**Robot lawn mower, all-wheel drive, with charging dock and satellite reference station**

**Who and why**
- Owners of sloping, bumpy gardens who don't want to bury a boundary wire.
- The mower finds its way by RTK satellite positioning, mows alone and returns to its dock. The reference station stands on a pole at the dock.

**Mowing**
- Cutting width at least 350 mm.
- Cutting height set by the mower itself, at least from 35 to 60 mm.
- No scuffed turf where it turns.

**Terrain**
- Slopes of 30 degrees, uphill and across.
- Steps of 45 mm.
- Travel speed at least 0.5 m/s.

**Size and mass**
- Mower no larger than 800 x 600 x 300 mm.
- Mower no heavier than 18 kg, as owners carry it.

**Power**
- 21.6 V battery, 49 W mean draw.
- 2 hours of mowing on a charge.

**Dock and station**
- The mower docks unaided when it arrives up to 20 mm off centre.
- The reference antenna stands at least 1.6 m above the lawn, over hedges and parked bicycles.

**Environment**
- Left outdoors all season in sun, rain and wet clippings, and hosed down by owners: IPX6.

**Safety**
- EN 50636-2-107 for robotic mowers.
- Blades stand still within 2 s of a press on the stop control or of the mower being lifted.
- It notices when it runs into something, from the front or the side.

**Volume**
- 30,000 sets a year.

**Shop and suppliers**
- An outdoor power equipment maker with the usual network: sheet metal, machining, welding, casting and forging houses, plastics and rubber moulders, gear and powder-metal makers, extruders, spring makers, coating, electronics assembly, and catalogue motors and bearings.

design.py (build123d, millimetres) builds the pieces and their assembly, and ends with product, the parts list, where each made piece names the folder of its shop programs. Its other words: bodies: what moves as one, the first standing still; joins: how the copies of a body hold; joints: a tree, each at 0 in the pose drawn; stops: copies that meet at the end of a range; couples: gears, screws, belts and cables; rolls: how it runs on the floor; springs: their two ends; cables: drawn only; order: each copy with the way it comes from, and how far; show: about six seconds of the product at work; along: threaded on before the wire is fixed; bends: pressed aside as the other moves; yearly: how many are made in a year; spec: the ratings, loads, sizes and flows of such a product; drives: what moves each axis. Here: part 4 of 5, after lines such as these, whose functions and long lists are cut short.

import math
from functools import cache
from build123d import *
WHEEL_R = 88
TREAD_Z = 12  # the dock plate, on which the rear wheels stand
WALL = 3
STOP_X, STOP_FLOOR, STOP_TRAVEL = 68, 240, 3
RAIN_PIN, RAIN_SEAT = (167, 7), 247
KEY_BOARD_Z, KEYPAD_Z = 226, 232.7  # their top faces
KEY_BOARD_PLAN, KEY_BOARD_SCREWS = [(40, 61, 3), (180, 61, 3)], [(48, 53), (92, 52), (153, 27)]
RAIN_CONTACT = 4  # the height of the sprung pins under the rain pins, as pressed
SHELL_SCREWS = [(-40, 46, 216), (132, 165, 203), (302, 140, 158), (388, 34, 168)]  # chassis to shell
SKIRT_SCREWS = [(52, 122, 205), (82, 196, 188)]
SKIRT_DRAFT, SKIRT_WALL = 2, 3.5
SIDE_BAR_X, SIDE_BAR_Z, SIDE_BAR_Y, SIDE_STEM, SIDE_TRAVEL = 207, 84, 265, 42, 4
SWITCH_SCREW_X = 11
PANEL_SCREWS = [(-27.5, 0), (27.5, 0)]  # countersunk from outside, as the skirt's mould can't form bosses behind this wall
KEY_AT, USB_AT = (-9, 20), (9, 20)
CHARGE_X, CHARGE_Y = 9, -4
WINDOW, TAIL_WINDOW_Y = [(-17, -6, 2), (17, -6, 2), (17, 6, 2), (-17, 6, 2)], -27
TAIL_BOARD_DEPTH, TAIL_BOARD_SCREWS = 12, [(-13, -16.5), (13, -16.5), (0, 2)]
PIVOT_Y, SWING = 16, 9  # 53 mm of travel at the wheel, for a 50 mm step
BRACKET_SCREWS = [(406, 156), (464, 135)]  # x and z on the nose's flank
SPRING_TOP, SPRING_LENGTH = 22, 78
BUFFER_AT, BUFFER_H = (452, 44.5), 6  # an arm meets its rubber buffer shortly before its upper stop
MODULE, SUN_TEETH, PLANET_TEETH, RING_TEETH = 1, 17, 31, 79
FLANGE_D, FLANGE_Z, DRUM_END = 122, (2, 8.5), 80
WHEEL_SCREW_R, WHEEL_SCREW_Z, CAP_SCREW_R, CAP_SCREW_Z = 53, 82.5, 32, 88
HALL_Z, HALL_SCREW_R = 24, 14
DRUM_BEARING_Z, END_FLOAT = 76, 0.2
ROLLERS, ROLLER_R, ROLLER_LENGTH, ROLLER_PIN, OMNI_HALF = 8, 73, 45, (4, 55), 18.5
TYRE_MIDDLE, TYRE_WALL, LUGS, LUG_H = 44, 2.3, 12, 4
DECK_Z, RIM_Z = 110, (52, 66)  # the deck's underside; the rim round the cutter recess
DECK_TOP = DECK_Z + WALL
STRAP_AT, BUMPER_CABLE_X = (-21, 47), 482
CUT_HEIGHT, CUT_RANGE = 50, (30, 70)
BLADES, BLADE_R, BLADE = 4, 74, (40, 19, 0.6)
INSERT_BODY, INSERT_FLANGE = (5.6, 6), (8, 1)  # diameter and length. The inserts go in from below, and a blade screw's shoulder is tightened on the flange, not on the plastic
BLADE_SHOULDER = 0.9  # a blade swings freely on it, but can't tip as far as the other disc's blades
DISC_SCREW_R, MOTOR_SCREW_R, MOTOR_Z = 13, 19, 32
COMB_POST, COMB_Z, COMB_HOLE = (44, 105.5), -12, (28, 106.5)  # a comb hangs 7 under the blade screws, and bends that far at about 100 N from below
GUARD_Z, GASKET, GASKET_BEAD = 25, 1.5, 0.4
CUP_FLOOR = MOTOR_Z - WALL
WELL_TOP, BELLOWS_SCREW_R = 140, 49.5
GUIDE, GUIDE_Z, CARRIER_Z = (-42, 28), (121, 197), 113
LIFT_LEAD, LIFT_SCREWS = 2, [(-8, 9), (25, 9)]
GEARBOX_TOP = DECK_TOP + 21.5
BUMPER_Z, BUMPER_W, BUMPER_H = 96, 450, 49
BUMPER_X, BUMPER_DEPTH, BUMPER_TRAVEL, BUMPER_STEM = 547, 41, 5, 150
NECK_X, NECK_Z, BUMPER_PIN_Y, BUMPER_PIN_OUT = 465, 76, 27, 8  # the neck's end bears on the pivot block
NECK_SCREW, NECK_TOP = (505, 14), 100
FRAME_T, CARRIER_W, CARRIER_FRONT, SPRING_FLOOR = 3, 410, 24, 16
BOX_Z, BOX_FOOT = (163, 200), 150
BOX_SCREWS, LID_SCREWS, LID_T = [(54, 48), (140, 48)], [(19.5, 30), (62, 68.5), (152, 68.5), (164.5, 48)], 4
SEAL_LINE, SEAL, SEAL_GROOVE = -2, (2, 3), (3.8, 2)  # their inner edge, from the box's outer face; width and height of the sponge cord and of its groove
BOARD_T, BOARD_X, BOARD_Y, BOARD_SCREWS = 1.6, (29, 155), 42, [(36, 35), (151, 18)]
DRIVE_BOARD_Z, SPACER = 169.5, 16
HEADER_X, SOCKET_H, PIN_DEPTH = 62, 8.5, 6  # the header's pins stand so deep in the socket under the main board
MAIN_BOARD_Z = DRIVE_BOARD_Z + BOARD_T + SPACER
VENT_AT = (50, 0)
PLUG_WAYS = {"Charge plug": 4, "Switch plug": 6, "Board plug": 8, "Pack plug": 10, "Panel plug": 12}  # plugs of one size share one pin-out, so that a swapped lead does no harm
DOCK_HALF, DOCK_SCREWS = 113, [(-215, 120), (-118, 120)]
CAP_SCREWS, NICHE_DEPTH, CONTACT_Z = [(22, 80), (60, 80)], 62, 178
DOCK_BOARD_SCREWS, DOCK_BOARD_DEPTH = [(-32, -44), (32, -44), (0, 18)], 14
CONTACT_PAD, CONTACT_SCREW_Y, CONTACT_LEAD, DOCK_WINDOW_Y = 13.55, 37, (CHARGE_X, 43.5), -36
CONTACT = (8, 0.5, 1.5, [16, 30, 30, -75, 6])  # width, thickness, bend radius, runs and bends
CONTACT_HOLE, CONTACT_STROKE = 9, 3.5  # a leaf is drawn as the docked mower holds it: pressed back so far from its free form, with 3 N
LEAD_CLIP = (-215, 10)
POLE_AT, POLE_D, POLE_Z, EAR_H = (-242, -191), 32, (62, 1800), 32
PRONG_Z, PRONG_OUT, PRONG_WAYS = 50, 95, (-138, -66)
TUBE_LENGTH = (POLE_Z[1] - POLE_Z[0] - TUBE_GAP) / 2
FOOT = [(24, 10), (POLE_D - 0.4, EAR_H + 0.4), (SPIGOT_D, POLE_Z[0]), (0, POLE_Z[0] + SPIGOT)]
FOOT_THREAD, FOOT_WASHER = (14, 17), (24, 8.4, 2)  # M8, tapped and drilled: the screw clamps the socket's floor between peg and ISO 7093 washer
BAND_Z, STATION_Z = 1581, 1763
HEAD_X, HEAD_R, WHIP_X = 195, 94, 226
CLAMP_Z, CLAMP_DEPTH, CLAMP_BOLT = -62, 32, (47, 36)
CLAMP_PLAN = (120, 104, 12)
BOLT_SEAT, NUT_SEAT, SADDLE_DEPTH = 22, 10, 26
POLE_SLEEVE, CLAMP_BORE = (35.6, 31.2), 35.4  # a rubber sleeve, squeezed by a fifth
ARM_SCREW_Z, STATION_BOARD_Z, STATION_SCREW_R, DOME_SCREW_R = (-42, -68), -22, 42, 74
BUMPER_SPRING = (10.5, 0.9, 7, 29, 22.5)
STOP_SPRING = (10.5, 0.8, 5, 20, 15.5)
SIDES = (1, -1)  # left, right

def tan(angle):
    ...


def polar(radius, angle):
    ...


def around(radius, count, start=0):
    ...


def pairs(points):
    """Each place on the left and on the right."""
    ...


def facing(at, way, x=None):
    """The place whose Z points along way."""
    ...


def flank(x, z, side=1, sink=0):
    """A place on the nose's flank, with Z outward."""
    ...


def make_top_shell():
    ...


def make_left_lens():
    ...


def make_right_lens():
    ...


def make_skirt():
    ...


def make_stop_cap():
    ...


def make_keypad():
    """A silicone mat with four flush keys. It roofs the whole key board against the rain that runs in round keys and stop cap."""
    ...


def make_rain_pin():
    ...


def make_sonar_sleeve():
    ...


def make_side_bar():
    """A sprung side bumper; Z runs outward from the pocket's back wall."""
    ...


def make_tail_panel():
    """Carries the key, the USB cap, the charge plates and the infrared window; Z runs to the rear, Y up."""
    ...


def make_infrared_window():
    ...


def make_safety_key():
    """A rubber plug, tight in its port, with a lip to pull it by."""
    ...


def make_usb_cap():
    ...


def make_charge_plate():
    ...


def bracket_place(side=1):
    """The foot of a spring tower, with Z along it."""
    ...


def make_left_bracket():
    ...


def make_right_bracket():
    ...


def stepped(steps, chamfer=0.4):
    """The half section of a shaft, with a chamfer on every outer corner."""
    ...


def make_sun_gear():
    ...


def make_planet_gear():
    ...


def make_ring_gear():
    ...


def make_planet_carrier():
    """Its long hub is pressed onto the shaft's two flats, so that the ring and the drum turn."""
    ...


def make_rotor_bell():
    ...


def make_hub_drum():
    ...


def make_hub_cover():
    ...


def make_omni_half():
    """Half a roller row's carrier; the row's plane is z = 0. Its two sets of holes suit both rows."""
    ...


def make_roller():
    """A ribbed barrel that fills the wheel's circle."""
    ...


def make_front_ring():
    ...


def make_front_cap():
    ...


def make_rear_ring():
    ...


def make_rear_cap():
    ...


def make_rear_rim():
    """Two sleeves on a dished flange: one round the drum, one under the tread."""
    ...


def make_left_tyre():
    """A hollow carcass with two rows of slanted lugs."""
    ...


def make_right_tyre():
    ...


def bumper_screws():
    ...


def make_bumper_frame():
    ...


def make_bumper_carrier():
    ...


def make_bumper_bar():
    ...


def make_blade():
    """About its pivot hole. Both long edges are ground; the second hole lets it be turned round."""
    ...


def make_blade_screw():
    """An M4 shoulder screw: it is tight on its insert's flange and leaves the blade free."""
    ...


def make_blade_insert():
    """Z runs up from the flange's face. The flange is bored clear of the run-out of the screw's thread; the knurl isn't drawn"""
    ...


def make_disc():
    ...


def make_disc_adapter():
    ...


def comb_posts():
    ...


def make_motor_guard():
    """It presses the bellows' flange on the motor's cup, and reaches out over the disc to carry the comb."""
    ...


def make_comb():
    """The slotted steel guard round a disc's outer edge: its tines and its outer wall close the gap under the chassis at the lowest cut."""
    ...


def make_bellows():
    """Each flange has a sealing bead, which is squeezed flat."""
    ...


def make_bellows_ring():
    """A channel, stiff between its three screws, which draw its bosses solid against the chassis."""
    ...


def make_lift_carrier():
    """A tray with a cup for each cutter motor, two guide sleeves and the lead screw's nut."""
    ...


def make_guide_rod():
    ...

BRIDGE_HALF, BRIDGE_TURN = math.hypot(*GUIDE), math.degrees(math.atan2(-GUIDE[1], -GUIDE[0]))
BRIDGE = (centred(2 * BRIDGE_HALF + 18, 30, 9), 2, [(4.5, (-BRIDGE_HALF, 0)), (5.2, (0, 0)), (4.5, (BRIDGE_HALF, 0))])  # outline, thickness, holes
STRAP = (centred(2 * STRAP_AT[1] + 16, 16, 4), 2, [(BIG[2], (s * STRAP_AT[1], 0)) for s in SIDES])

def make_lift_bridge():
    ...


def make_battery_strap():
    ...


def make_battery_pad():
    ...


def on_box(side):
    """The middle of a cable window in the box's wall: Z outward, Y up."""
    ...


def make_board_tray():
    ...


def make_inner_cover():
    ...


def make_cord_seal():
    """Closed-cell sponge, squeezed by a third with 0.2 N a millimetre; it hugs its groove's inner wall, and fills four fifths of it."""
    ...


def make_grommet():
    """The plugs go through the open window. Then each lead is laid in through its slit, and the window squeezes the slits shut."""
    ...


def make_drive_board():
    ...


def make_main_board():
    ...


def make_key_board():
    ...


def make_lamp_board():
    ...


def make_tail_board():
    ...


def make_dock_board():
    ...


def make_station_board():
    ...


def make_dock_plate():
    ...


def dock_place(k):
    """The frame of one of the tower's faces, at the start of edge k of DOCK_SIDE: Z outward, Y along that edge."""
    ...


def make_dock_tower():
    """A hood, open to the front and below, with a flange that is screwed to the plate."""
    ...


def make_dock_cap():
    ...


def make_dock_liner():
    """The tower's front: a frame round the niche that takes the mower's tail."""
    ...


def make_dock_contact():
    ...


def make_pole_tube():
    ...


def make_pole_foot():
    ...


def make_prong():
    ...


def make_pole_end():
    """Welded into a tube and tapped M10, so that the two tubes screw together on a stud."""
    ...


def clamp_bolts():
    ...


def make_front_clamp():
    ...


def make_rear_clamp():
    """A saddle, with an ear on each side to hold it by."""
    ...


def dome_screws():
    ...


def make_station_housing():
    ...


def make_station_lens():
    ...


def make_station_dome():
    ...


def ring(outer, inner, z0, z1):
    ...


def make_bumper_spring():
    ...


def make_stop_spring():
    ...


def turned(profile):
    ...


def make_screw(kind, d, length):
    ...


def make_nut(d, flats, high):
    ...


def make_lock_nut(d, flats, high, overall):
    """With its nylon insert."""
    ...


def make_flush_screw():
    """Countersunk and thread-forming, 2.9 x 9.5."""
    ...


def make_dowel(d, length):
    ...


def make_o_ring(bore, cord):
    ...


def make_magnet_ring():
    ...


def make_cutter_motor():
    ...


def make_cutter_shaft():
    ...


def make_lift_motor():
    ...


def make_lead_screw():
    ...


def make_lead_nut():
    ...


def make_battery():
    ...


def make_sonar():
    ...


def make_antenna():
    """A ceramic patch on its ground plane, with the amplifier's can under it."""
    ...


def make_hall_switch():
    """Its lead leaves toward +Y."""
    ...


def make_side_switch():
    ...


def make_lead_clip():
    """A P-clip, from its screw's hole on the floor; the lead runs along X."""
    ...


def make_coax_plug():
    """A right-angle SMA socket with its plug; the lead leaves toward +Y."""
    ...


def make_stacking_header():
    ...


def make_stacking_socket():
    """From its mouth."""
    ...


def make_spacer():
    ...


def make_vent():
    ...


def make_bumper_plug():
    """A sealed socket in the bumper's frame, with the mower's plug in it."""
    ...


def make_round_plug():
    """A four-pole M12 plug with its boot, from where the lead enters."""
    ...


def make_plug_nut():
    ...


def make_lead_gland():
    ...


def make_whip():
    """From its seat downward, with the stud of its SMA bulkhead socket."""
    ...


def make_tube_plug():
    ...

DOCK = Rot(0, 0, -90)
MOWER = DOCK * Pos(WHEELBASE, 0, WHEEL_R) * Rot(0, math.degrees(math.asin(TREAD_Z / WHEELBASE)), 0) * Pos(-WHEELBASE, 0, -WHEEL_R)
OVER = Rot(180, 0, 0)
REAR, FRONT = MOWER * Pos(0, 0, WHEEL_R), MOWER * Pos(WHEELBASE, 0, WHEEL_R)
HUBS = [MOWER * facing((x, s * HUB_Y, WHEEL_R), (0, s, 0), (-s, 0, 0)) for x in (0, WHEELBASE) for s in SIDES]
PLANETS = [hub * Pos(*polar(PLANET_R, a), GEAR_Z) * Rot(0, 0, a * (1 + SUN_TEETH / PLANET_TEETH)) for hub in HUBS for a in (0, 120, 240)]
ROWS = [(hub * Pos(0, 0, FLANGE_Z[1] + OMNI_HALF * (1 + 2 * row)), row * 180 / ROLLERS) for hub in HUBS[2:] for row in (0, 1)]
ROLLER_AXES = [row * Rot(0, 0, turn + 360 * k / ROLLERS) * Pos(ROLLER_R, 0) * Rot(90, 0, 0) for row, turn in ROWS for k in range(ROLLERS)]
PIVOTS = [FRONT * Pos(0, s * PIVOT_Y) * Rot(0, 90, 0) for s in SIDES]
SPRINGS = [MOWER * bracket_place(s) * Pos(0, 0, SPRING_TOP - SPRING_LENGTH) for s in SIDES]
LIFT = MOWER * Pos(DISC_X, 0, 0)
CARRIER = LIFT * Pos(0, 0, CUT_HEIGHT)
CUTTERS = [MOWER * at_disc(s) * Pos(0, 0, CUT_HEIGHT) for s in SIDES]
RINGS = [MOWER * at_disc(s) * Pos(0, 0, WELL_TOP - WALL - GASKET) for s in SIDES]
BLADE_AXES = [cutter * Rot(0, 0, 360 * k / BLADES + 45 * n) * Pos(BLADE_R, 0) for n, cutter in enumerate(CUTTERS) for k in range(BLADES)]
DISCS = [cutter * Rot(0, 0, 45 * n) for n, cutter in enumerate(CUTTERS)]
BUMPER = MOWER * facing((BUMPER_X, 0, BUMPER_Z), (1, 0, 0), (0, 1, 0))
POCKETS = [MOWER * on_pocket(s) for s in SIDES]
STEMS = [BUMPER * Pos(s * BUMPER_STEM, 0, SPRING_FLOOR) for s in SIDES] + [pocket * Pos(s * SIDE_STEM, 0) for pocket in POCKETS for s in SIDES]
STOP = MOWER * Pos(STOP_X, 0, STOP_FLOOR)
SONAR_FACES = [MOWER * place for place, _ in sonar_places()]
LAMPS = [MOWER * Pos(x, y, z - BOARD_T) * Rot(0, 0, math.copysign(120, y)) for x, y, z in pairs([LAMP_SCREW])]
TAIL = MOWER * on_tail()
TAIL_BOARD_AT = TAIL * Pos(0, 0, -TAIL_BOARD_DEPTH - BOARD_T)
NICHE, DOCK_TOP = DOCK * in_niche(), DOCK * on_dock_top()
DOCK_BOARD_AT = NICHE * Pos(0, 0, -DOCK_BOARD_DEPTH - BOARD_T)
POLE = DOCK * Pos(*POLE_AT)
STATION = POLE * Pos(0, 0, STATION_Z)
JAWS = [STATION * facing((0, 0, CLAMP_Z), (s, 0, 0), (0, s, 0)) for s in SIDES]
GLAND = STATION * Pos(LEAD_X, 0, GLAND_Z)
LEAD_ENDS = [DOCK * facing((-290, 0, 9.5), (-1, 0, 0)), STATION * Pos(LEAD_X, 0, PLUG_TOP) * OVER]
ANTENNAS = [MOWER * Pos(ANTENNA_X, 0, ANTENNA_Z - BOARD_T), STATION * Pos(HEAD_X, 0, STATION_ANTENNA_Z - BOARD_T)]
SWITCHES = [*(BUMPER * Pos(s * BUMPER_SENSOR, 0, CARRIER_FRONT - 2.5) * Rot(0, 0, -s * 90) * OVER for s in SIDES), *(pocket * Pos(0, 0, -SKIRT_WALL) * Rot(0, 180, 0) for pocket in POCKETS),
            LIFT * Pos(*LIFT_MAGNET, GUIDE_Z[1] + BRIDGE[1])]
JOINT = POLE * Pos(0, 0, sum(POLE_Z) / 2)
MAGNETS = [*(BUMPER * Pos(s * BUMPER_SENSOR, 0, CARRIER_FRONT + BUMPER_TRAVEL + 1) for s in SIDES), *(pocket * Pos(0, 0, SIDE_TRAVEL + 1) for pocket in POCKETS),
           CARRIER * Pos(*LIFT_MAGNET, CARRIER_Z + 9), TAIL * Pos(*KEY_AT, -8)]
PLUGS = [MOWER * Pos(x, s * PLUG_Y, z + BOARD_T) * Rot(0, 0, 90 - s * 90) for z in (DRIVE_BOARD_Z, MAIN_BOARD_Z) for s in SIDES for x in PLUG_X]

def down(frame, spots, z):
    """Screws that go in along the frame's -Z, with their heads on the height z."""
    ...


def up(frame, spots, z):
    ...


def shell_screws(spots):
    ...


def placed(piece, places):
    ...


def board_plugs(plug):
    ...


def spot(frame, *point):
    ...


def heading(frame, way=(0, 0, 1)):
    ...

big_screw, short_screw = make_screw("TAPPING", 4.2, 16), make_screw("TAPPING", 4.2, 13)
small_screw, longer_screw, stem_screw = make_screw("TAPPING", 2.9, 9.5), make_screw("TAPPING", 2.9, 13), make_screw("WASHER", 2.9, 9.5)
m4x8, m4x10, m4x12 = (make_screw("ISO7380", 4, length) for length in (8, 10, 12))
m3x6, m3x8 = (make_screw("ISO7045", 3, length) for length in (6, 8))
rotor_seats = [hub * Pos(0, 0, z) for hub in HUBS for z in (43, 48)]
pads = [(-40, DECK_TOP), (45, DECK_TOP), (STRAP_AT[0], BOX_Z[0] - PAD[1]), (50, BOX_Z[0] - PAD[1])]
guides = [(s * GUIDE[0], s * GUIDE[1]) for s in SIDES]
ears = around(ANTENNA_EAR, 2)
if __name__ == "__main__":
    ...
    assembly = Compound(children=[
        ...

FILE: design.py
        *placed(m3x6, [at for hub in HUBS for at in up(hub, around(HALL_SCREW_R, 2), HALL_Z - BOARD_T)]),  # Hall screw
        *placed(make_magnet_ring(), HUBS),  # Magnet ring
        *placed(make_rotor_bell(), HUBS),  # Rotor bell
        *placed(ring(12.9, 10, 0, 5), rotor_seats),  # Rotor bearing inner
        *placed(ring(19, 12.9, 0, 5), rotor_seats),  # Rotor bearing outer
        *placed(make_sun_gear(), HUBS),  # Sun gear
        *placed(make_planet_gear(), PLANETS),  # Planet gear
        *placed(make_planet_carrier(), HUBS),  # Planet carrier
        *placed(make_ring_gear(), HUBS),  # Ring gear
        *placed(make_hub_drum(), HUBS),  # Hub drum
        *placed(ring(12.5, 8, 0, 7), [hub * Pos(0, 0, DRUM_BEARING_Z) for hub in HUBS]),  # Drum bearing inner
        *placed(ring(22, 12.5, 0, 7), [hub * Pos(0, 0, DRUM_BEARING_Z) for hub in HUBS]),  # Drum bearing outer
        *placed(make_hub_cover(), HUBS),  # Hub cover
        *placed(ring(20.4, 15, 0, 9), HUBS),  # Cover bearing inner
        *placed(ring(32, 20.4, 0, 9), HUBS),  # Cover bearing outer
        *placed(turned([(7.4, -5.4), (8.6, -6), (12.1, -6), (12.1, -1), (11, -1), (10.8, -4.6), (9, -4.6), (7.4, -2.6)]), HUBS),  # Lip seal
        *placed(make_o_ring(94, 1.5), [hub * Pos(0, 0, FLANGE_Z[0] - 0.575) for hub in HUBS]),  # Hub O-ring
        *placed(m4x8, [at for hub in HUBS for at in up(hub, around(WHEEL_SCREW_R, 6, 30), -1)]),  # Hub screw
        # wheels
        *placed(make_screw("ISO4762", 4, 80), [at for hub in HUBS for at in down(hub, around(WHEEL_SCREW_R, 6), WHEEL_SCREW_Z)]),  # Wheel screw
        *placed(make_rear_rim(), HUBS[:2]),  # Rear rim
        HUBS[0] * make_left_tyre(),  # Left tyre-1
        HUBS[1] * make_right_tyre(),  # Right tyre-1
        *placed(make_rear_cap(), HUBS[:2]),  # Rear cap
        *placed(make_rear_ring(), HUBS[:2]),  # Rear ring
        *placed(make_omni_half(), [at for row, turn in ROWS for at in (row * Rot(0, 0, turn), row * Rot(0, 0, -turn) * OVER)]),  # Omni half
        *placed(make_roller(), ROLLER_AXES),  # Roller
        *placed(make_dowel(*ROLLER_PIN), [axis * Pos(0, 0, -ROLLER_PIN[1] / 2) for axis in ROLLER_AXES]),  # Roller pin
        *placed(make_front_ring(), HUBS[2:]),  # Front ring
        *placed(make_front_cap(), HUBS[2:]),  # Front cap
        *placed(small_screw, [at for hub in HUBS[2:] for at in down(hub, around(CAP_SCREW_R, 6), CAP_SCREW_Z)]),  # Cap screw
        # lift
        LIFT * make_lift_motor(),  # Lift motor-1
        *placed(m3x8, up(LIFT, pairs(LIFT_SCREWS), DECK_Z)),  # Lift motor screw
        LIFT * make_lead_screw(),  # Lead screw-1
        CARRIER * make_lead_nut(),  # Lead nut-1
        *placed(m3x6, down(CARRIER, around(8, 2), CARRIER_Z + WALL)),  # Lead nut screw
        CARRIER * make_lift_carrier(),  # Lift carrier-1
        *placed(make_guide_rod(), down(LIFT, guides, GUIDE_Z[0])),  # Guide rod
        *placed(m4x12, up(LIFT, guides, GUIDE_Z[0] - 3)),  # Rod screw
        LIFT * Pos(0, 0, GUIDE_Z[1]) * Rot(0, 0, BRIDGE_TURN) * make_lift_bridge(),  # Lift bridge-1
        *placed(m4x10, down(LIFT, guides, GUIDE_Z[1] + BRIDGE[1])),  # Bridge screw
        # cutters
        *placed(make_cutter_motor(), CUTTERS),  # Cutter motor
        *placed(make_cutter_shaft(), DISCS),  # Cutter shaft
        *placed(make_bellows(), CUTTERS),  # Bellows
        *placed(make_bellows_ring(), RINGS),  # Bellows ring
        *placed(longer_screw, [at for frame in RINGS for at in up(frame, around(BELLOWS_SCREW_R, 3, 90), -3)]),  # Bellows screw
        *placed(make_motor_guard(), CUTTERS),  # Motor guard
        *placed(m4x12, [at for cutter in CUTTERS for at in up(cutter, around(MOTOR_SCREW_R, 3, 90), GUARD_Z)]),  # Motor screw
        *placed(make_disc_adapter(), DISCS),  # Disc adapter
        *placed(make_lock_nut(6, 10, 5.2, 7), [disc * Pos(0, 0, 12) * OVER for disc in DISCS]),  # Adapter nut
        *placed(make_disc(), DISCS),  # Disc
        *placed(m4x10, [at for disc in DISCS for at in up(disc, around(DISC_SCREW_R, 3), 9)]),  # Disc screw

        *placed(make_blade_insert(), [axis * Pos(0, 0, BLADE_SHOULDER) for axis in BLADE_AXES]),  # Blade insert
        *placed(make_blade(), BLADE_AXES),  # Blade
        *placed(make_blade_screw(), BLADE_AXES),  # Blade screw
        *placed(make_comb(), [cutter * Pos(0, 0, COMB_Z) for cutter in CUTTERS]),  # Comb
        *placed(short_screw, [at for cutter in CUTTERS for at in up(cutter, comb_posts(), COMB_Z)]),  # Comb screw
        # battery and electronics
        MOWER * make_battery(),  # Battery-1
        *placed(make_battery_pad(), [MOWER * Pos(x, 0, z) * Rot(0, 0, 90) for x, z in pads]),  # Battery pad
        MOWER * Pos(STRAP_AT[0], 0, BOX_Z[0]) * Rot(0, 0, 90) * make_battery_strap(),  # Battery strap-1
        *placed(short_screw, down(MOWER, pairs([STRAP_AT]), BOX_Z[0] + STRAP[1])),  # Strap screw
        MOWER * make_board_tray(),  # Board tray-1
        *placed(short_screw, up(MOWER, pairs(BOX_SCREWS), BOX_FOOT - 2.5)),  # Tray screw
        *placed(ring(4, 3, -4, 0), down(MOWER, pairs(BOARD_SCREWS), DRIVE_BOARD_Z)),  # Tray insert
        MOWER * Pos(0, 0, DRIVE_BOARD_Z) * make_drive_board(),  # Drive board-1
        *placed(make_spacer(), down(MOWER, pairs(BOARD_SCREWS), DRIVE_BOARD_Z + BOARD_T)),  # Spacer
        MOWER * Pos(HEADER_X, 0, DRIVE_BOARD_Z + BOARD_T) * make_stacking_header(),  # Stacking header-1
        MOWER * Pos(HEADER_X, 0, MAIN_BOARD_Z - SOCKET_H) * make_stacking_socket(),  # Stacking socket-1
        MOWER * Pos(0, 0, MAIN_BOARD_Z) * make_main_board(),  # Main board-1
        *placed(m3x6, down(MOWER, pairs(BOARD_SCREWS), MAIN_BOARD_Z + BOARD_T)),  # Board screw
        *board_plugs("Board plug"),  # Board plug
        *board_plugs("Pack plug"),  # Pack plug
        *board_plugs("Panel plug"),  # Panel plug
        *board_plugs("Switch plug"),  # Switch plug
        *board_plugs("Charge plug"),  # Charge plug
        PLUGS[-1] * make_coax_plug(),  # Coax plug-1
        *placed(make_grommet(), [MOWER * on_box(s) for s in SIDES]),  # Grommet
        MOWER * Pos(0, 0, BOX_Z[1] - (SEAL[1] - SEAL_GROOVE[1]) / 2) * make_cord_seal(),  # Cord seal-1
        MOWER * make_inner_cover(),  # Inner cover-1
        MOWER * Pos(*VENT_AT, BOX_Z[1] + 10) * make_vent(),  # Vent-1
        *placed(small_screw, down(MOWER, pairs(LID_SCREWS), BOX_Z[1] + LID_T)),  # Lid screw
        *placed(make_hall_switch(), SWITCHES[:2] + SWITCHES[4:]),  # Hall switch
        *placed(make_side_switch(), SWITCHES[2:4]),  # Side switch
        *placed(m3x8, [pocket * Pos(-SWITCH_SCREW_X, 0) for pocket in POCKETS]),  # Switch screw
        *placed(turned(stepped([(6, 0), (0, 3)], 0.15)), MAGNETS),  # Magnet
        # shell
        MOWER * make_top_shell(),  # Top shell-1
        MOWER * make_skirt(),  # Skirt-1
        *placed(big_screw, shell_screws(SHELL_SCREWS)),  # Shell screw
        *placed(big_screw, shell_screws(SKIRT_SCREWS)),  # Skirt screw
        MOWER * make_left_lens(),  # Left lens-1
        MOWER * make_right_lens(),  # Right lens-1
        *placed(make_lamp_board(), LAMPS),  # Lamp board
        *placed(small_screw, [lamp * OVER for lamp in LAMPS]),  # Lamp screw
        MOWER * bracket_place(1) * make_left_bracket(),  # Left bracket-1
        MOWER * bracket_place(-1) * make_right_bracket(),  # Right bracket-1
        *placed(m4x12, [MOWER * flank(x, z, s) * Pos(0, 0, -WALL) * OVER for s in SIDES for x, z in BRACKET_SCREWS]),  # Bracket screw
        *placed(make_sonar_sleeve(), SONAR_FACES),  # Sonar sleeve
        *placed(make_sonar(), SONAR_FACES),  # Sonar
        MOWER * Pos(STOP_X, 0, 0) * make_stop_cap(),  # Stop cap-1
        STOP * make_stop_spring(),  # Stop spring-1
        MOWER * make_keypad(),  # Keypad-1
        MOWER * Pos(0, 0, KEY_BOARD_Z - BOARD_T) * make_key_board(),  # Key board-1
        *placed(small_screw, up(MOWER, pairs(KEY_BOARD_SCREWS), KEY_BOARD_Z - BOARD_T)),  # Key board screw
        *placed(make_rain_pin(), down(MOWER, pairs([RAIN_PIN]), RAIN_SEAT)),  # Rain pin
        *placed(turned([(0, 0), (1.5, 0), (1.5, 3), (0.6, 3), (0.6, RAIN_CONTACT), (0, RAIN_CONTACT)]), down(MOWER, pairs([RAIN_PIN]), KEY_BOARD_Z)),  # Rain contact
        *placed(make_antenna(), ANTENNAS),  # Antenna
        *placed(small_screw, [at for frame in ANTENNAS for at in up(frame, ears, 0)]),  # Antenna screw
        TAIL * make_tail_panel(),  # Tail panel-1
        *placed(make_flush_screw(), down(TAIL, PANEL_SCREWS, 0)),  # Panel screw
        TAIL_BOARD_AT * make_tail_board(),  # Tail board-1
        *placed(small_screw, up(TAIL_BOARD_AT, TAIL_BOARD_SCREWS, 0)),  # Tail board screw
        *placed(make_charge_plate(), down(TAIL, [(s * CHARGE_X, CHARGE_Y) for s in SIDES], -0.6)),  # Charge plate
        *placed(make_infrared_window(), [TAIL * Pos(0, TAIL_WINDOW_Y), NICHE * Pos(0, DOCK_WINDOW_Y)]),  # Infrared window
        TAIL * Pos(*KEY_AT) * make_safety_key(),  # Safety key-1
        TAIL * Pos(*USB_AT) * make_usb_cap(),  # USB cap-1
        # bumpers
        BUMPER * make_bumper_frame(),  # Bumper frame-1
        BUMPER * make_bumper_carrier(),  # Bumper carrier-1
        BUMPER * make_bumper_bar(),  # Bumper bar-1
        *placed(make_dowel(6, 30), down(BUMPER, [(s * BUMPER_PIN_Y, WHEEL_R - BUMPER_Z) for s in SIDES], NECK_X - BUMPER_X - BUMPER_PIN_OUT)),  # Bumper pin
        BUMPER * Pos(0, WHEEL_R - BUMPER_Z) * make_bumper_plug(),  # Bumper plug-1
        *placed(longer_screw, up(BUMPER, bumper_screws(), 0)),  # Carrier screw
        *placed(make_screw("ISO7380", 5, 16), up(MOWER, pairs([NECK_SCREW]), NECK_Z + (BUMPER_X - NECK_SCREW[0]) * tan(0.5))),  # Neck screw
        *placed(make_side_bar(), POCKETS),  # Side bar
        *placed(make_bumper_spring(), STEMS),  # Bumper spring
        *placed(stem_screw, [stem * Pos(0, 0, -wall) * OVER for stem, wall in zip((*STEMS, STOP), [WALL] * 2 + [SKIRT_WALL] * 4 + [WALL])]),  # Stem screw
        # dock
        DOCK * make_dock_plate(),  # Dock plate-1
        DOCK * Pos(*LEAD_CLIP, TREAD_Z) * make_lead_clip(),  # Lead clip-1
        *placed(short_screw, down(DOCK, [LEAD_CLIP], TREAD_Z + WALL)),  # Clip screw
        DOCK * make_dock_tower(),  # Dock tower-1
        *placed(short_screw, down(DOCK, pairs(DOCK_SCREWS), TREAD_Z + WALL)),  # Tower screw
        DOCK_TOP * make_dock_cap(),  # Dock cap-1
        *placed(short_screw, up(DOCK_TOP, pairs(CAP_SCREWS), -WALL)),  # Dock cap screw
        DOCK * dock_place(1) * make_dock_liner(),  # Dock liner-1
        DOCK_BOARD_AT * make_dock_board(),  # Dock board-1
        *placed(small_screw, up(DOCK_BOARD_AT, DOCK_BOARD_SCREWS, 0)),  # Dock board screw
        *placed(make_dock_contact(), [NICHE * Pos(s * CHARGE_X, CONTACT_SCREW_Y + CONTACT_HOLE, CONTACT_PAD) * Rot(0, 0, -90) for s in SIDES]),  # Dock contact
        *placed(small_screw, down(NICHE, [(s * CHARGE_X, CONTACT_SCREW_Y) for s in SIDES], CONTACT_PAD + CONTACT[1])),  # Contact screw
        *placed(make_round_plug(), LEAD_ENDS),  # Round plug
        *placed(make_plug_nut(), LEAD_ENDS),  # Plug nut
        # pole and station
        POLE * make_pole_foot(),  # Pole foot-1
        POLE * Pos(0, 0, FOOT[0][1] - WALL) * ring(*FOOT_WASHER[:2], -FOOT_WASHER[2], 0),  # Foot washer-1
        *placed(make_screw("ISO7380", 8, 16), up(DOCK, [POLE_AT], FOOT[0][1] - WALL - FOOT_WASHER[2])),  # Foot screw
        *placed(make_prong(), [POLE * Rot(0, 0, way) for way in PRONG_WAYS]),  # Prong
        *placed(make_pole_tube(), [POLE * Pos(0, 0, z) for z in (POLE_Z[0], POLE_Z[1] - TUBE_LENGTH)]),  # Pole tube
        *placed(make_pole_end(), [JOINT * OVER, JOINT]),  # Pole end
        *placed(turned(stepped([(10, -20), (0, 0)], 0.6)), [JOINT * Pos(0, 0, 10)]),  # Pole stud
        STATION * Pos(0, 0, CLAMP_Z) * ring(*POLE_SLEEVE, -CLAMP_PLAN[1] / 2, CLAMP_PLAN[1] / 2),  # Pole sleeve-1
        POLE * Pos(0, 0, POLE_Z[1]) * make_tube_plug(),  # Tube plug-1
        POLE * Pos(0, 0, BAND_Z) * ring(POLE_D + 1.6, POLE_D, -6, 6),  # Cable band-1
        JAWS[0] * make_front_clamp(),  # Front clamp-1
        JAWS[1] * make_rear_clamp(),  # Rear clamp-1
        *placed(make_screw("ISO4762", 5, 40), down(JAWS[0], clamp_bolts(), BOLT_SEAT)),  # Clamp bolt
        *placed(make_lock_nut(5, 8, 4.7, 6.2), down(JAWS[1], clamp_bolts(), NUT_SEAT)),  # Clamp nut
        STATION * make_station_housing(),  # Station housing-1
        *placed(big_screw, up(JAWS[0], [(0, z - CLAMP_Z) for z in ARM_SCREW_Z], CLAMP_DEPTH - WALL)),  # Arm screw
        STATION * make_station_lens(),  # Station lens-1
        STATION * Pos(HEAD_X, 0, STATION_BOARD_Z) * make_station_board(),  # Station board-1
        *placed(small_screw, down(STATION * Pos(HEAD_X, 0), around(STATION_SCREW_R, 3), STATION_BOARD_Z + BOARD_T)),  # Station board screw
        STATION * make_station_dome(),  # Station dome-1
        *placed(longer_screw, up(STATION, dome_screws(), -4.2)),  # Dome screw
        STATION * Pos(WHIP_X, 0, -54) * make_whip(),  # Whip-1
        STATION * Pos(WHIP_X, 0, -47) * make_nut(6, 10, 3),  # Whip nut-1
        GLAND * make_lead_gland(),  # Lead gland-1
    ])


# ================================================================ The product

WHITE, BLACK, GREY, SLATE, RED = "#f2f2f4 plastic", "#1c1c1e plastic", "#3a3c40 plastic", "#565c5e plastic", "#b0161e plastic"
MADE = {  # material and finish: pieces
    ("ASA", WHITE): "Top shell, Side bar, Bumper bar, Front ring, Rear ring, Front clamp, Rear clamp, Station housing, Station dome",
    ("ASA", GREY): "Front cap, Rear cap, Left rail, Right rail",
    ("ASA", SLATE): "Dock tower, Dock cap",
    ("PP", WHITE): "Skirt",
    ("PP", SLATE): "Dock plate",
    ("ASA", BLACK): "Dock liner, Tail panel",
    ("PP", BLACK): "Chassis, Tail cover, Nose cover",
    ("PC-ABS", BLACK): "Bumper frame, Bumper carrier",
    ("PC-ABS V0", BLACK): "Board tray, Inner cover",
    ("PC", "#e0180f plastic"): "Left lens, Right lens",
    ("PC", RED): "Stop cap",
    ("PC", "#66e070 plastic"): "Station lens",
    ("PC", "#120a0c plastic"): "Infrared window",
    ("PA6-GF30", BLACK): "Rear rim, Omni half, Lift carrier, Motor guard, Disc, Bellows ring",
    ("acetal (POM)", WHITE): "Planet gear",
    ("rubber NR", "black rubber"): "Left tyre, Right tyre, Roller",
    ("rubber EPDM", "black rubber"): "Axle boot, Bellows, Grommet, Sonar sleeve, USB cap",
    ("rubber EPDM", "#e2401c plastic"): "Safety key",
    ("silicone", "#e4e4e6 plastic"): "Keypad",
    ("foam", "black rubber"): "Battery pad, Cord seal",
    ("aluminium A380", "aluminium"): "Rear axle, Pivot block, Left arm, Right arm, Clamp cap, Hub drum, Rotor bell",
    ("aluminium A380", "#c4c6c9 paint"): "Left bracket, Right bracket",
    ("aluminium A380", "#303236 paint"): "Hub cover",
    ("sintered steel", "steel"): "Sun gear, Ring gear, Planet carrier",
    ("sintered stainless steel", "stainless steel"): "Disc adapter",
    ("stainless steel 303", "stainless steel"): "Hub shaft, Guide rod",
    ("stainless steel 304", "stainless steel"): "Blade screw, Rain pin, Bumper spring, Stop spring",
    ("stainless steel 420", "stainless steel"): "Blade",
    ("aluminium 5052-H32", "aluminium"): "Lift bridge, Battery strap",
    ("structural steel S355", "black paint"): "Comb",
    ("mild steel S235", "black paint"): "Pole tube, Pole foot, Pole end, Prong",
    ("spring steel", "#c8141c paint"): "Suspension spring",
    ("brass C260", "nickel"): "Charge plate",
    ("phosphor bronze", "nickel"): "Dock contact",
    ("FR4", "green"): "Drive board, Main board, Key board, Hall board, Lamp board, Tail board, Dock board, Station board",
}
# Screws, nuts and pins are stainless A2. Machine screws have a locking patch on their thread, which isn't drawn
FASTENERS = {
    "TAPPING 4.2x16": "Cover screw, Rail screw, Shell screw, Skirt screw, Arm screw",
    "TAPPING 4.2x13": "Comb screw, Strap screw, Tray screw, Tower screw, Dock cap screw, Clip screw",
    "TAPPING 2.9x9.5": "Cap screw, Lid screw, Lamp screw, Key board screw, Antenna screw, Tail board screw, Dock board screw, Contact screw, Station board screw",
    "TAPPING 2.9x13": "Bellows screw, Carrier screw, Dome screw",
    "ISO7380 M4x8": "Hub screw", "ISO7380 M4x10": "Nose screw, Bridge screw, Disc screw", "ISO7380 M4x12": "Rod screw, Motor screw, Bracket screw",
    "ISO7380 M5x16": "Neck screw", "ISO4762 M4x16": "Clamp screw", "ISO4762 M4x80": "Wheel screw", "ISO4762 M5x40": "Clamp bolt",
    "ISO7045 M3x6": "Hall screw, Lead nut screw, Board screw", "ISO7045 M3x8": "Lift motor screw, Switch screw, Arm switch screw",
    "ISO4026 M3x6": "Pivot screw", "ISO7380 M8x16": "Foot screw", "ROD M10x20": "Pole stud",
    "ISO7040 M5": "Clamp nut", "ISO7040 M6": "Adapter nut", "ISO4035 M6": "Whip nut", "ISO2338 10x50": "Pivot shaft", "ISO2338 4x55": "Roller pin",
}
STANDARD = {"INSERT M3x4": "Tray insert", "ORING 94x1.5": "Hub O-ring", "MAGNET 6x3": "Magnet", "MAGNET 6x5": "Arm magnet"}


def threads(d, pitch, spots, z0, z1, male=False):
    return [{"male": male, "d": d, "pitch": pitch, "from": [x, y, z0], "to": [x, y, z1]} for x, y in spots]


def unit(name, material, finish, grams, threads=None):
    return {"bought": name, "material": material, "finish": finish, "grams": grams, **({"threads": threads} if threads else {})}


AXIS = [(0, 0)]
HUB_MOTOR = "frameless brushless outrunner motor 80 x 14, 18 slots, 20 poles, 21.6 V 40 W, 0.6 N m"
CUTTER_MOTOR = "sealed brushless motor 56 x 48 with Hall sensors, 21.6 V 60 W, 2800 rpm"
LIFT_DRIVE = "sealed worm gear motor 21.6 V 5 W, 120 rpm, with encoder and lead screw Tr8x2 with nut"
SWITCH_LUG = threads(3, 0.5, [(SWITCH_SCREW_X, 0)], 0, 5)
ROUND_PLUG = "sealed M12 plug, 4 poles, 4 A"
UNITS = {
    "Stator": unit(HUB_MOTOR, "steel", "copper", 330, threads(3, 0.5, around(HALL_SCREW_R, 2), HALL_Z, HALL_Z + 7)),
    "Magnet ring": unit(HUB_MOTOR, "steel", "steel", 120),
    "Lip seal": unit("rotary shaft lip seal 15 x 24 x 5", "rubber NBR", "black rubber", 2),
    "Pivot bush": unit("plain bush 10 x 12 x 30", "bronze", "bronze", 8),
    "Cutter motor": unit(CUTTER_MOTOR, "aluminium", "black paint", 400, threads(4, 0.7, around(MOTOR_SCREW_R, 3, 90), MOTOR_Z, MOTOR_Z + 7)),
    "Cutter shaft": unit(CUTTER_MOTOR, "steel", "stainless steel", 26, threads(6, 1, AXIS, 4, 12.5, True)),
    "Lift motor": unit(LIFT_DRIVE, "zinc", "zinc steel", 170, threads(3, 0.5, pairs(LIFT_SCREWS), DECK_TOP, DECK_TOP + 7)),
    "Lead screw": unit(LIFT_DRIVE, "steel", "stainless steel", 26),
    "Lead nut": unit(LIFT_DRIVE, "brass", "brass", 12, threads(3, 0.5, around(8, 2), CARRIER_Z - 3.5, CARRIER_Z)),
    "Battery": unit("lithium-ion pack 21.6 V 6 Ah, 25 A, in a sealed case (IP67) with its lead, protection board and thermistor", "plastic", BLACK, 680),
    "Sonar": unit("sealed ultrasonic sensor 16 mm, 40 kHz, 5 V", "aluminium", "#c9cbce paint", 5),
    "Antenna": unit("active GNSS patch antenna L1/L5, 3.3 V", "ceramic", "#d8cfb8 plastic", 55),
    "Hall switch": unit("potted Hall switch 5 V, 16 mT, with lead", "plastic", BLACK, 2),
    "Side switch": unit("potted Hall switch 5 V, 16 mT, with lead and M3 lug", "plastic", BLACK, 3, SWITCH_LUG),
    "Arm switch": unit("potted linear Hall sensor 5 V, 100 mV/mT, with lead and M3 lug", "plastic", BLACK, 3, SWITCH_LUG),
    "Rain contact": unit("spring-loaded contact pin 3 x 5, 1.5 mm stroke, surface mount", "brass", "brass", 0.1),
    "Hub plug": unit("sealed motor socket with flying leads and plug, 3 poles of 5 A and 5 for signals", "plastic", BLACK, 7),
    "Deck grommet": unit("slit cable grommet 4 x 10 for a 3 mm wall", "rubber EPDM", "black rubber", 0.4),
    "Lead clip": unit("P-clip for 4 mm cable", "plastic", BLACK, 1),
    "Pole sleeve": unit("rubber sleeve for 32 mm tube, 2.2 thick, 104 long", "rubber EPDM", "black rubber", 27),
    "Foot washer": unit("large washer ISO 7093 for M8", "stainless steel", "stainless steel", 6),
    "Axle screw": unit("button head screw M5 x 16 with captive washer 15", "stainless steel", "stainless steel", 4.5, threads(5, 0.8, AXIS, 0, -14.8, True)),
    "Block screw": unit("button head screw M4 x 10 with captive washer 12", "stainless steel", "stainless steel", 2.3, threads(4, 0.7, AXIS, 0, -8.8, True)),
    "Buffer": unit(f"push-in rubber buffer 8 x {BUFFER_H}", "rubber EPDM", "black rubber", 0.4),
    "Blade insert": unit("flanged, knurled heat-set insert M4 x 7, flange 8", "brass", "brass", 0.9, threads(4, 0.7, AXIS, INSERT_FLANGE[1], INSERT_FLANGE[1] + INSERT_BODY[1])),
    **{plug: unit(f"Micro-Fit 3.0 socket with plug, {ways} ways, 8.5 A each", "plastic", BLACK, ways * 3 / 8) for plug, ways in PLUG_WAYS.items()},
    "Coax plug": unit("right-angle SMA socket with plug", "brass", "brass", 6),
    "Stacking header": unit("board stacking header 2 x 10, 2.54 mm, 7.5 high with pins of 6, 3 A a pin", "plastic", BLACK, 2),
    "Stacking socket": unit("board socket 2 x 10, 2.54 mm, 8.5 high, 3 A a pin", "plastic", BLACK, 2),
    "Spacer": unit("hexagon spacer M3 x 16, male and female", "brass", "brass", 3, threads(3, 0.5, AXIS, 0, -5, True) + threads(3, 0.5, AXIS, SPACER, SPACER - 7)),
    "Stem screw": unit("washer-head thread-forming screw 2.9 x 9.5", "stainless steel", "stainless steel", 1, threads(2.9, -1.3, AXIS, 0, -9.5, True)),
    "Panel screw": unit("countersunk thread-forming screw 2.9 x 9.5", "stainless steel", "stainless steel", 0.5, threads(2.9, -1.3, AXIS, -1.3, -9.5, True)),
    "Bumper pin": unit("knurled pin 6 x 30 for plastics", "stainless steel", "stainless steel", 7),
    "Vent": unit("snap-in PTFE membrane vent 8 mm", "plastic", BLACK, 1),
    "Bumper plug": unit("sealed snap-in M8 socket with plug, 4 poles", "plastic", BLACK, 8),
    "Round plug": unit(ROUND_PLUG, "plastic", BLACK, 16),
    "Plug nut": unit(ROUND_PLUG, "brass", "nickel", 9),
    "Lead gland": unit("strain relief grommet for 5 mm cable", "rubber", "black rubber", 2),
    "Whip": unit("whip antenna 868 MHz, 220 mm, on an SMA bulkhead socket", "plastic", BLACK, 30, threads(6, 1, AXIS, 0, 12, True)),
    "Tube plug": unit("ribbed tube plug 32 x 1", "plastic", BLACK, 4),
    "Cable band": unit("spring band clip for 32 mm tube", "steel", "stainless steel", 7),
}
for seat, size, grams in (("Rotor", "6800", 5), ("Drum", "608", 12), ("Cover", "6002", 30)):
    UNITS |= {f"{seat} bearing {race}": unit(f"BEARING {size}-2RS", "steel", "steel", round(grams * share, 1)) for race, share in (("inner", 0.3), ("outer", 0.7))}
PIECES = {name: {"folder": name.lower().replace(" ", "_"), "material": material, "finish": finish} for (material, finish), names in MADE.items() for name in names.split(", ")}
PIECES |= {name: {"bought": size, "material": "stainless steel 304", "finish": "stainless steel"} for size, names in FASTENERS.items() for name in names.split(", ")}
PIECES |= {name: {"bought": size} for size, name in STANDARD.items()} | UNITS
PIECES["Dock contact"]["flexible"] = True
PIECES["Blade screw"]["threads"] = threads(4, 0.7, AXIS, 1.9, 8, True)


def n(names, k=0):
    """Copies by name: "Stator, 2 Hall screw" gives the k-th stator and the k-th two screws."""
    found = []
    for name in names.split(", "):
        count, name = (int(name.split()[0]), name.split(" ", 1)[1]) if name[0].isdigit() else (1, name)
        found += [f"{name}-{count * k + i + 1}" for i in range(count)]
    return found


def joined(how, first, second, count=1):
    """The first count copies of two pieces, joined in pairs; a name with its number stands for the same copy in every pair."""
    return [[*(name if name[-1].isdigit() else n(name, k)[0] for name in (first, second)), how] for k in range(count)]


def joint(name, kind, on, frame, way=(0, 0, 1), **more):
    return {"name": name, "type": kind, "on": on, "moves": name, "at": spot(frame, 0, 0, 0), "axis": heading(frame, way), **more}


def put(names, frame, travel, k=0):
    """A step in which copies come in from the side to which the frame's Z points."""
    return {"put": n(names, k) if isinstance(names, str) else names, "from": heading(frame), "travel": travel}


def group(name, first, *steps):
    return {"group": name, "steps": [{"put": [first]}, *steps]}


HANDS, ARMS = ("left", "right"), ("left arm", "right arm")
WHEELS = [f"{end} {hand} wheel" for end in ("rear", "front") for hand in HANDS]
SEATS = ("frame", "frame", *ARMS)  # what carries each hub
BARS = ("bumper", "left bar", "right bar")
DRIVE_SOCKETS, MAIN_SOCKETS = n("7 Board plug, Pack plug"), n("2 Panel plug, 4 Switch plug, Charge plug, Coax plug")
FIXED = "Hub shaft, Hub plug, Stator, Hall board, 2 Hall screw, 2 Rotor bearing inner, Planet carrier, Drum bearing inner, Cover bearing inner, Clamp cap, 4 Clamp screw"
TURNING = "Hub drum, Ring gear, Drum bearing outer, Hub cover, Cover bearing outer, Lip seal, Hub O-ring, 6 Hub screw, 6 Wheel screw"
bodies = {
    "frame": ["Chassis-1"],
    "dock": n("Dock plate, Dock tower, 4 Tower screw, Dock cap, 4 Dock cap screw, Dock liner, Dock board, 3 Dock board screw, 2 Dock contact, 2 Contact screw, Round plug, Plug nut, Lead clip, Clip screw, "
              "Pole foot, Foot washer, Foot screw, 2 Prong, 2 Pole tube, 2 Pole end, Pole stud, Pole sleeve, Tube plug, Cable band, Front clamp, Rear clamp, 4 Clamp bolt, 4 Clamp nut, "
              "Station housing, 2 Arm screw, Station lens, Station board, 3 Station board screw, Station dome, 4 Dome screw, Whip, Whip nut, Lead gland") + n("Infrared window, Antenna, 2 Antenna screw", 1),
    "hanging plug": n("Round plug, Plug nut", 1),
    "lift": n("Lift carrier, Lead nut, 2 Lead nut screw, 2 Cutter motor, 2 Motor guard, 6 Motor screw, 2 Comb, 4 Comb screw") + ["Magnet-5"],
    "lead screw": ["Lead screw-1"],
    "bumper": n("Bumper bar, 2 Stem screw, 2 Magnet"),
    "stop": ["Stop cap-1", "Stem screw-7"],
}
joints = [
    joint("undock", "slide", "frame", DOCK, (-1, 0, 0), moves="dock", range=[0, 900], loose=True),
    joint("hanging plug", "ball", "dock", LEAD_ENDS[1], slack=True),
    joint("lift", "slide", "frame", CARRIER * Pos(0, 0, CARRIER_Z), range=[h - CUT_HEIGHT for h in CUT_RANGE]),
    joint("lead screw", "hinge", "frame", LIFT * Pos(0, 0, GEARBOX_TOP)),
    joint("bumper", "slide", "frame", BUMPER * Pos(0, 0, SPRING_FLOOR), (0, 0, -1), range=[0, BUMPER_TRAVEL]),
    joint("stop", "slide", "frame", STOP, (0, 0, -1), range=[0, STOP_TRAVEL]),
]
couples = [{"follows": "lead screw", "drive": "lift", "ratio": -360 / LIFT_LEAD, "between": ["Lead screw-1", "Lead nut-1"], "unit": True}]
drives = [{"joint": "lift", "by": ["Lift motor-1", "Lead screw-1"], "rated": 80, "peak": 160, "speed": 4, "brake": True}]  # it has no brake, but its worm and screw lock themselves
stops = [
    {"joint": "lift", "at": CUT_RANGE[0] - CUT_HEIGHT, "between": ["Lift carrier-1", "Chassis-1"]},
    {"joint": "lift", "at": CUT_RANGE[1] - CUT_HEIGHT, "between": ["Lift carrier-1", "Lift bridge-1"]},
    {"joint": "bumper", "at": 0, "between": ["Stem screw-1", "Bumper carrier-1"]},
    {"joint": "bumper", "at": BUMPER_TRAVEL, "between": ["Bumper bar-1", "Bumper frame-1"]},
    {"joint": "stop", "at": 0, "between": ["Stem screw-7", "Top shell-1"]},
    {"joint": "stop", "at": STOP_TRAVEL, "between": ["Stop cap-1", "Top shell-1"]},
]

springs = [{"copy": "Stop spring-1", "from": ["frame", spot(STOP, 0, 0, 0)], "to": ["stop", spot(STOP, 0, 0, STOP_SPRING[4])]}]
springs += [{"copy": f"Bumper spring-{k + 1}", "from": ["frame", spot(stem, 0, 0, 0)], "to": [BARS[k // 2], spot(stem, 0, 0, BUMPER_SPRING[4])]} for k, stem in enumerate(STEMS)]
for k, (s, hand, arm) in enumerate(zip(SIDES, HANDS, ARMS)):
    casting, disc, bar = f"{hand.title()} arm-1", f"{hand} disc", BARS[k + 1]
    bodies[arm] = [casting, *n("Pivot bush, Axle boot, Arm magnet", k), *n(FIXED, 2 + k)]
    bodies[WHEELS[k]] = [f"{hand.title()} tyre-1", *n(TURNING + ", Rear rim, Rear cap, Rear ring", k)]
    bodies[WHEELS[2 + k]] = n(TURNING, 2 + k) + n("4 Omni half, Front ring, Front cap, 6 Cap screw", k)
    bodies[disc] = n("Cutter shaft, Disc adapter, Adapter nut, Disc, 3 Disc screw, 4 Blade insert, 4 Blade screw", k)
    bodies[bar] = n("Side bar", k) + n("2 Stem screw", 1 + k) + n("Magnet", 2 + k)
    joints += [joint(arm, "hinge", "frame", PIVOTS[k], (0, 0, s), range=[-SWING, SWING], holds_by="load", lifted=True), joint(disc, "hinge", "lift", CUTTERS[k]),
               joint(bar, "slide", "frame", POCKETS[k], (0, 0, -1), range=[0, SIDE_TRAVEL])]
    stops += [{"joint": arm, "at": SWING, "between": [casting, "Pivot block-1"]}, {"joint": arm, "at": -SWING, "between": [casting, "Nose cover-1"]},
              {"joint": bar, "at": 0, "between": [f"Stem screw-{3 + 2 * k}", "Skirt-1"]}, {"joint": bar, "at": SIDE_TRAVEL, "between": [*n("Side bar", k), "Skirt-1"]}]
    springs.append({"copy": f"Suspension spring-{k + 1}", "from": [arm, spot(SPRINGS[k], 0, 0, 0)], "to": ["frame", spot(SPRINGS[k], 0, 0, SPRING_LENGTH)]})
    springs.append({"copy": f"Bellows-{k + 1}", "from": ["lift", spot(CUTTERS[k], 0, 0, CUP_FLOOR)], "to": ["frame", spot(RINGS[k], 0, 0, 0)]})  # no spring: it only folds
    drives.append({"joint": disc, "by": n("Cutter motor, Cutter shaft", k), "rated": 0.18, "peak": 0.35, "speed": 2800 * 6})
for k, (wheel, seat, hub) in enumerate(zip(WHEELS, SEATS, HUBS)):
    rotor, left = wheel.replace("wheel", "rotor"), (0, 0, SIDES[k % 2])
    bodies[rotor] = n("Rotor bell, Magnet ring, 2 Rotor bearing outer, Sun gear", k)
    joints += [joint(wheel, "hinge", seat, hub * Pos(0, 0, TYRE_MIDDLE), left), joint(rotor, "hinge", seat, hub * Pos(0, 0, 48), left)]
    drives.append({"joint": wheel, "by": n("Stator, Magnet ring", k), "rated": 2.5, "peak": 5, "speed": 360})
    for i in range(3 * k, 3 * k + 3):
        bodies[f"planet {i + 1}"] = n("Planet gear", i)
        joints.append(joint(f"planet {i + 1}", "hinge", seat, PLANETS[i], left))
        couples.append({"follows": f"planet {i + 1}", "drive": wheel, "ratio": RING_TEETH / PLANET_TEETH, "between": n("Planet gear", i) + n("Ring gear", k)})
    couples.append({"follows": rotor, "drive": f"planet {3 * k + 1}", "ratio": -PLANET_TEETH / SUN_TEETH, "between": n("Sun gear", k) + n("Planet gear", 3 * k)})
for k, axis in enumerate(ROLLER_AXES):
    bodies[f"roller {k + 1}"] = n("Roller, Roller pin", k)
    joints.append(joint(f"roller {k + 1}", "hinge", WHEELS[2 + k // (2 * ROLLERS)], axis))
for k, axis in enumerate(BLADE_AXES):
    bodies[f"blade {k + 1}"] = n("Blade", k)
    joints.append(joint(f"blade {k + 1}", "hinge", f"{HANDS[k // BLADES]} disc", axis, holds_by="load"))

joins = [
    *joined("press", "Stator", "Hub shaft", 4), *joined("glue", "Magnet ring", "Rotor bell", 4), *joined("press", "Sun gear", "Rotor bell", 4), *joined("press", "Ring gear", "Hub drum", 4),
    *joined("press", "Drum bearing outer", "Hub drum", 4), *joined("press", "Cover bearing outer", "Hub cover", 4), *joined("press", "Lip seal", "Hub cover", 4),
    *joined("press", "Drum bearing inner", "Hub shaft", 4), *joined("press", "Cover bearing inner", "Hub shaft", 4),  # close push fits, so that a hub can be opened
    *joined("press", "Planet carrier", "Hub shaft", 4),
    # The rotor's inner rings slide on and are held by retaining compound, so that no force goes through the balls
    *([*n(f"Rotor bearing {race}", k), *n(seat, k // 2), how] for race, seat, how in (("inner", "Hub shaft", "glue"), ("outer", "Rotor bell", "press")) for k in range(8)),
    *joined("overmould", "Roller", "Roller pin", 4 * ROLLERS),
    *joined("press", "Pivot bush-1", "Left arm"), *joined("press", "Pivot bush-2", "Right arm"), *joined("press", "Axle boot-1", "Left arm"), *joined("press", "Axle boot-2", "Right arm"),
    *joined("glue", "Arm magnet-1", "Left arm"), *joined("glue", "Arm magnet-2", "Right arm"), *joined("glue", "Hub plug", "Hub shaft", 4),
    *joined("press", "Buffer", "Chassis-1", 2), *joined("press", "Deck grommet", "Chassis-1", 5), *joined("solder", "Rain contact", "Key board-1", 2),
    *([*n("Blade insert", k), *n("Disc", k // BLADES), "press"] for k in range(2 * BLADES)), *joined("press", "Tray insert", "Board tray-1", 4),  # knurled, and melted in hot
    # Each socket is drawn in one with its plug. Only the socket is soldered, potted or snapped in, and the plug pulls off
    *([plug, "Drive board-1", "solder"] for plug in DRIVE_SOCKETS), *([plug, "Main board-1", "solder"] for plug in MAIN_SOCKETS), *joined("solder", "Stacking header", "Drive board"),
    *joined("solder", "Stacking socket", "Main board"),
    *joined("glue", "Battery pad", "Battery-1", 4), *joined("press", "Grommet", "Board tray-1", 2), *joined("snap", "Vent", "Inner cover"),
    *([*n("Hall switch", k), host, "glue"] for k, host in enumerate(["Bumper carrier-1"] * 2 + ["Lift bridge-1"])),
    *([*n("Magnet", k), host, "glue"] for k, host in enumerate(["Bumper bar-1"] * 2 + n("2 Side bar, Lift carrier"))), *joined("press", "Magnet-6", "Safety key"),
    *joined("glue", "Left lens", "Top shell"), *joined("glue", "Right lens", "Top shell"), *joined("press", "Sonar sleeve", "Top shell-1", 4), *joined("press", "Sonar", "Sonar sleeve", 4),
    *joined("glue", "Rain pin", "Top shell-1", 2), *joined("glue", "Charge plate", "Tail panel-1", 2), *joined("glue", "Infrared window", "Tail panel"),
    *joined("press", "Safety key", "Tail panel"), *joined("press", "USB cap", "Tail panel"),  # rubber plugs that a hand pulls out
    *joined("press", "Bumper pin", "Bumper frame-1", 2), *joined("snap", "Bumper plug", "Bumper frame"),
    *joined("glue", "Dock liner", "Dock tower"), *joined("glue", "Infrared window-2", "Dock liner"), *joined("weld", "Prong", "Pole foot-1", 2),
    *joined("weld", "Pole tube", "Pole foot"), *joined("weld", "Pole end", "Pole tube", 2), *joined("press", "Pole sleeve", "Pole tube-2"), *joined("press", "Tube plug", "Pole tube-2"), *joined("clamp", "Cable band", "Pole tube-2"),
    *joined("glue", "Station lens", "Station housing"), *joined("press", "Lead gland", "Station housing"),
    *joined("glue", "Station dome", "Station housing"),  # a bead of sealant in the seam; the screws hold it
]

ABOVE, BELOW, AHEAD = MOWER, MOWER * OVER, BUMPER


def hub_steps(k):
    out, inboard, side = HUBS[k], HUBS[k] * OVER, k % 2
    if k < 2:
        tread = [put("Rear rim", out, 90, k), put([f"{HANDS[k].title()} tyre-1"], out, 100), put("Rear cap", out, 20, k), put("Rear ring", out, 20, k), put("6 Wheel screw", out, 90, k)]
    else:
        tread = [step for row in (2 * side, 2 * side + 1) for step in (put("Omni half", out, 90, 2 * row), put([f"@roller {ROLLERS * row + i + 1}" for i in range(ROLLERS)], out, 90), put("Omni half", out, 90, 2 * row + 1))]
        tread += [put("6 Wheel screw", out, 90, k), put("Front ring", out, 20, side), put("Front cap", out, 20, side), put("6 Cap screw", out, 20, side)]
    return [
        group(f"stator {k}", *n("Stator", k), put("Hall board", inboard, 20, k), put("2 Hall screw", inboard, 20, k)),
        group(f"rotor {k}", *n("Rotor bell", k), put("Magnet ring", inboard, 30, k), *(put("Rotor bearing inner, Rotor bearing outer", out, 20, 2 * k + i) for i in (0, 1)), put("Sun gear", out, 20, k)),
        group(f"carrier {k}", *n("Planet carrier", k), put("3 Planet gear", inboard, 20, k)),
        group(f"drum {k}", *n("Hub drum", k), put("Ring gear", inboard, 80, k), put("Drum bearing inner, Drum bearing outer", inboard, 90, k)),
        group(f"cover {k}", *n("Hub cover", k), put("Lip seal", out, 20, k), put("Cover bearing inner, Cover bearing outer", out, 20, k), put("Hub O-ring", out, 20, k)),
        group(WHEELS[k], *n("Hub shaft", k), put([f"@stator {k}"], out, 90), put("Hub plug", inboard, 15, k), *(put([f"@{part} {k}"], out, 90) for part in ("rotor", "carrier", "drum")),
              put([f"@cover {k}"], inboard, 95), put("6 Hub screw", inboard, 20, k), *tread),
    ]


def side_steps(k):
    outward = FRONT * facing((0, 0, 0), (0, SIDES[k], 0))
    return [
        group(ARMS[k], f"{HANDS[k].title()} arm-1", put("Pivot bush", AHEAD, 40, k), put("Axle boot", outward * OVER, 90, k), put("Arm magnet", ABOVE, 10, k)),
        group(f"disc {k}", *n("Disc", k), put("4 Blade insert", BELOW, 15, k), put("4 Blade", BELOW, 15, k), put("4 Blade screw", BELOW, 15, k)),
        group(BARS[k + 1], *n("Side bar", k), put("Magnet", POCKETS[k] * OVER, 15, 2 + k)),
    ]


order = [
    *(group(f"roller {k + 1}", *n("Roller pin", k), put("Roller", axis, 60, k)) for k, axis in enumerate(ROLLER_AXES)),
    *(step for k in range(4) for step in hub_steps(k)), *side_steps(0), *side_steps(1),
    group("front axle", "Pivot block-1", *(put([f"@{arm}"], BELOW, 50) for arm in ARMS), put("2 Pivot shaft", AHEAD * OVER, 60), put("2 Pivot screw", BELOW, 15)),
    group("carrier", "Lift carrier-1", put("2 Cutter motor, 2 Cutter shaft", ABOVE, 130), put(["Magnet-5"], ABOVE, 10)),
    group("tray", "Board tray-1", put("4 Tray insert", ABOVE, 40)),
    group("drive board", "Drive board-1", put(DRIVE_SOCKETS + n("Stacking header"), ABOVE, 20)),
    group("main board", "Main board-1", put(MAIN_SOCKETS, ABOVE, 20), put("Stacking socket", BELOW, 20)),
    group("key board", "Key board-1", put("2 Rain contact", ABOVE, 10)),
    group("inner cover", "Inner cover-1", put("Vent", ABOVE, 10), put("Cord seal", BELOW, 10)),
    group("key", "Safety key-1", put(["Magnet-6"], TAIL * OVER, 10)),
    group("tail panel", "Tail panel-1", put("2 Charge plate, Infrared window", TAIL, 10), put("Tail board", TAIL * OVER, 10), put("3 Tail board screw", TAIL * OVER, 15)),
    group("skirt", "Skirt-1", put(["@tail panel"], TAIL * OVER, 25), put("2 Panel screw", TAIL, 15),
          *(step for k, pocket in enumerate(POCKETS) for step in (put("Side switch", pocket * OVER, 10, k), put("Switch screw", pocket, 15, k), put("2 Bumper spring", pocket, 30, 1 + k),
                                                                  put([f"@{BARS[k + 1]}"], pocket, 40), put("2 Stem screw", pocket * OVER, 15, 1 + k)))),
    group("shell", "Top shell-1", put("Left lens, Right lens, 2 Rain pin, Stop spring", ABOVE, 40), put("Stop cap", ABOVE, 30), put(["Stem screw-7"], BELOW, 15),
          *(put(name, face, 20, k) for k, face in enumerate(SONAR_FACES) for name in ("Sonar sleeve", "Sonar")),
          put("Keypad", BELOW, 40), put(["@key board", *n("2 Lamp board, Antenna")], BELOW, 40), put("6 Key board screw, 2 Lamp screw, 2 Antenna screw", BELOW, 20),
          *(step for k, s in enumerate(SIDES) for wall in [MOWER * flank(*BRACKET_SCREWS[0], s)] for step in (put([f"{HANDS[k].title()} bracket-1"], wall, 20), put("2 Bracket screw", wall * OVER, 20, k))),
          put(["@skirt"], BELOW, 120), put("4 Skirt screw", BELOW, 40)),
    group("bumper bar", "Bumper bar-1", put("2 Magnet", AHEAD * OVER, 30)),
    group("bumper carrier", "Bumper carrier-1", put("2 Hall switch", AHEAD * OVER, 30), put("2 Bumper spring", AHEAD, 30), put(["@bumper bar"], AHEAD, 40), put("2 Stem screw", AHEAD * OVER, 20)),
    group("bumper", "Bumper frame-1", put("2 Bumper pin, Bumper plug", AHEAD * OVER, 30), put(["@bumper carrier"], AHEAD, 30), put("4 Carrier screw", AHEAD * OVER, 20)),
    group("liner", "Dock liner-1", put(["Infrared window-2", *n("2 Dock contact")], NICHE, 70), put("2 Contact screw", NICHE, 70), put("Dock board", NICHE * OVER, 10), put("3 Dock board screw", NICHE * OVER, 15)),
    group("tower", "Dock tower-1", put("Dock cap", DOCK_TOP, 20), put("4 Dock cap screw", DOCK_TOP * OVER, 20), put(["@liner"], NICHE, 90)),
    group("dome", "Station dome-1", put("Antenna", DOCK * OVER, 30, 1), put("2 Antenna screw", DOCK * OVER, 30, 1)),
    group("station", "Station housing-1", put("Station lens", DOCK * OVER, 40), put("Lead gland", GLAND * OVER, 20), put("Whip", DOCK * OVER, 20), put("Whip nut", DOCK, 50), put("Station board", DOCK, 30),
          put("3 Station board screw", DOCK, 30), put(["@dome"], DOCK, 30), put("4 Dome screw", DOCK * OVER, 40), put("Front clamp", JAWS[1], 10), put("2 Arm screw", JAWS[1], 40)),
    # The upper tube is screwed onto the stud, and the station is clamped on it.
    group("upper tube", "Pole tube-2", put("Pole end", DOCK * OVER, 20, 1), put("Cable band", DOCK, 240), put("Pole sleeve", DOCK, 170), put("Tube plug", DOCK, 20)),
    group("pole", "Pole foot-1", *(put("Prong", POLE * facing((0, 0, 0), (*polar(1, way), 0)), 15, k) for k, way in enumerate(PRONG_WAYS)), put("Pole tube", DOCK, 20), put("Pole end", DOCK, 20),
          put("Pole stud", DOCK, 20), put(["@upper tube"], DOCK, 20), put(["@station"], JAWS[0], 30), put("Rear clamp", JAWS[1], 30),
          {"put": n("4 Clamp bolt"), "path": [heading(DOCK, (55, 0, 0)), heading(DOCK, (0, 0, -120))]}, put("4 Clamp nut", JAWS[1], 20)),
    group("dock", "Dock plate-1", put("Lead clip", DOCK, 10), put("Clip screw", DOCK, 20), put(["@tower"], DOCK, 120), put("4 Tower screw", DOCK, 20),
          put(["@pole"], DOCK, 40), put("Foot washer", DOCK * OVER, 15), put("Foot screw", DOCK * OVER, 25), put("2 Round plug, 2 Plug nut", DOCK, 20)),
    {"put": ["Chassis-1"]}, put("2 Buffer", BELOW, 80), put("2 Arm switch", ABOVE, 30), put("2 Arm switch screw", BELOW, 20),
    put("Rear axle", BELOW, 80), put("4 Axle screw", ABOVE, 20), put(["@front axle"], BELOW, 80), put("4 Block screw", ABOVE, 20),
    put("5 Deck grommet", ABOVE, 30),  # round the leads, whose plugs have gone down through deck and axles
    put("Lift motor, Lead screw, Lead nut", ABOVE, 40), put("4 Lift motor screw", BELOW, 20), put("2 Guide rod", ABOVE, 20), put("2 Rod screw", BELOW, 30),
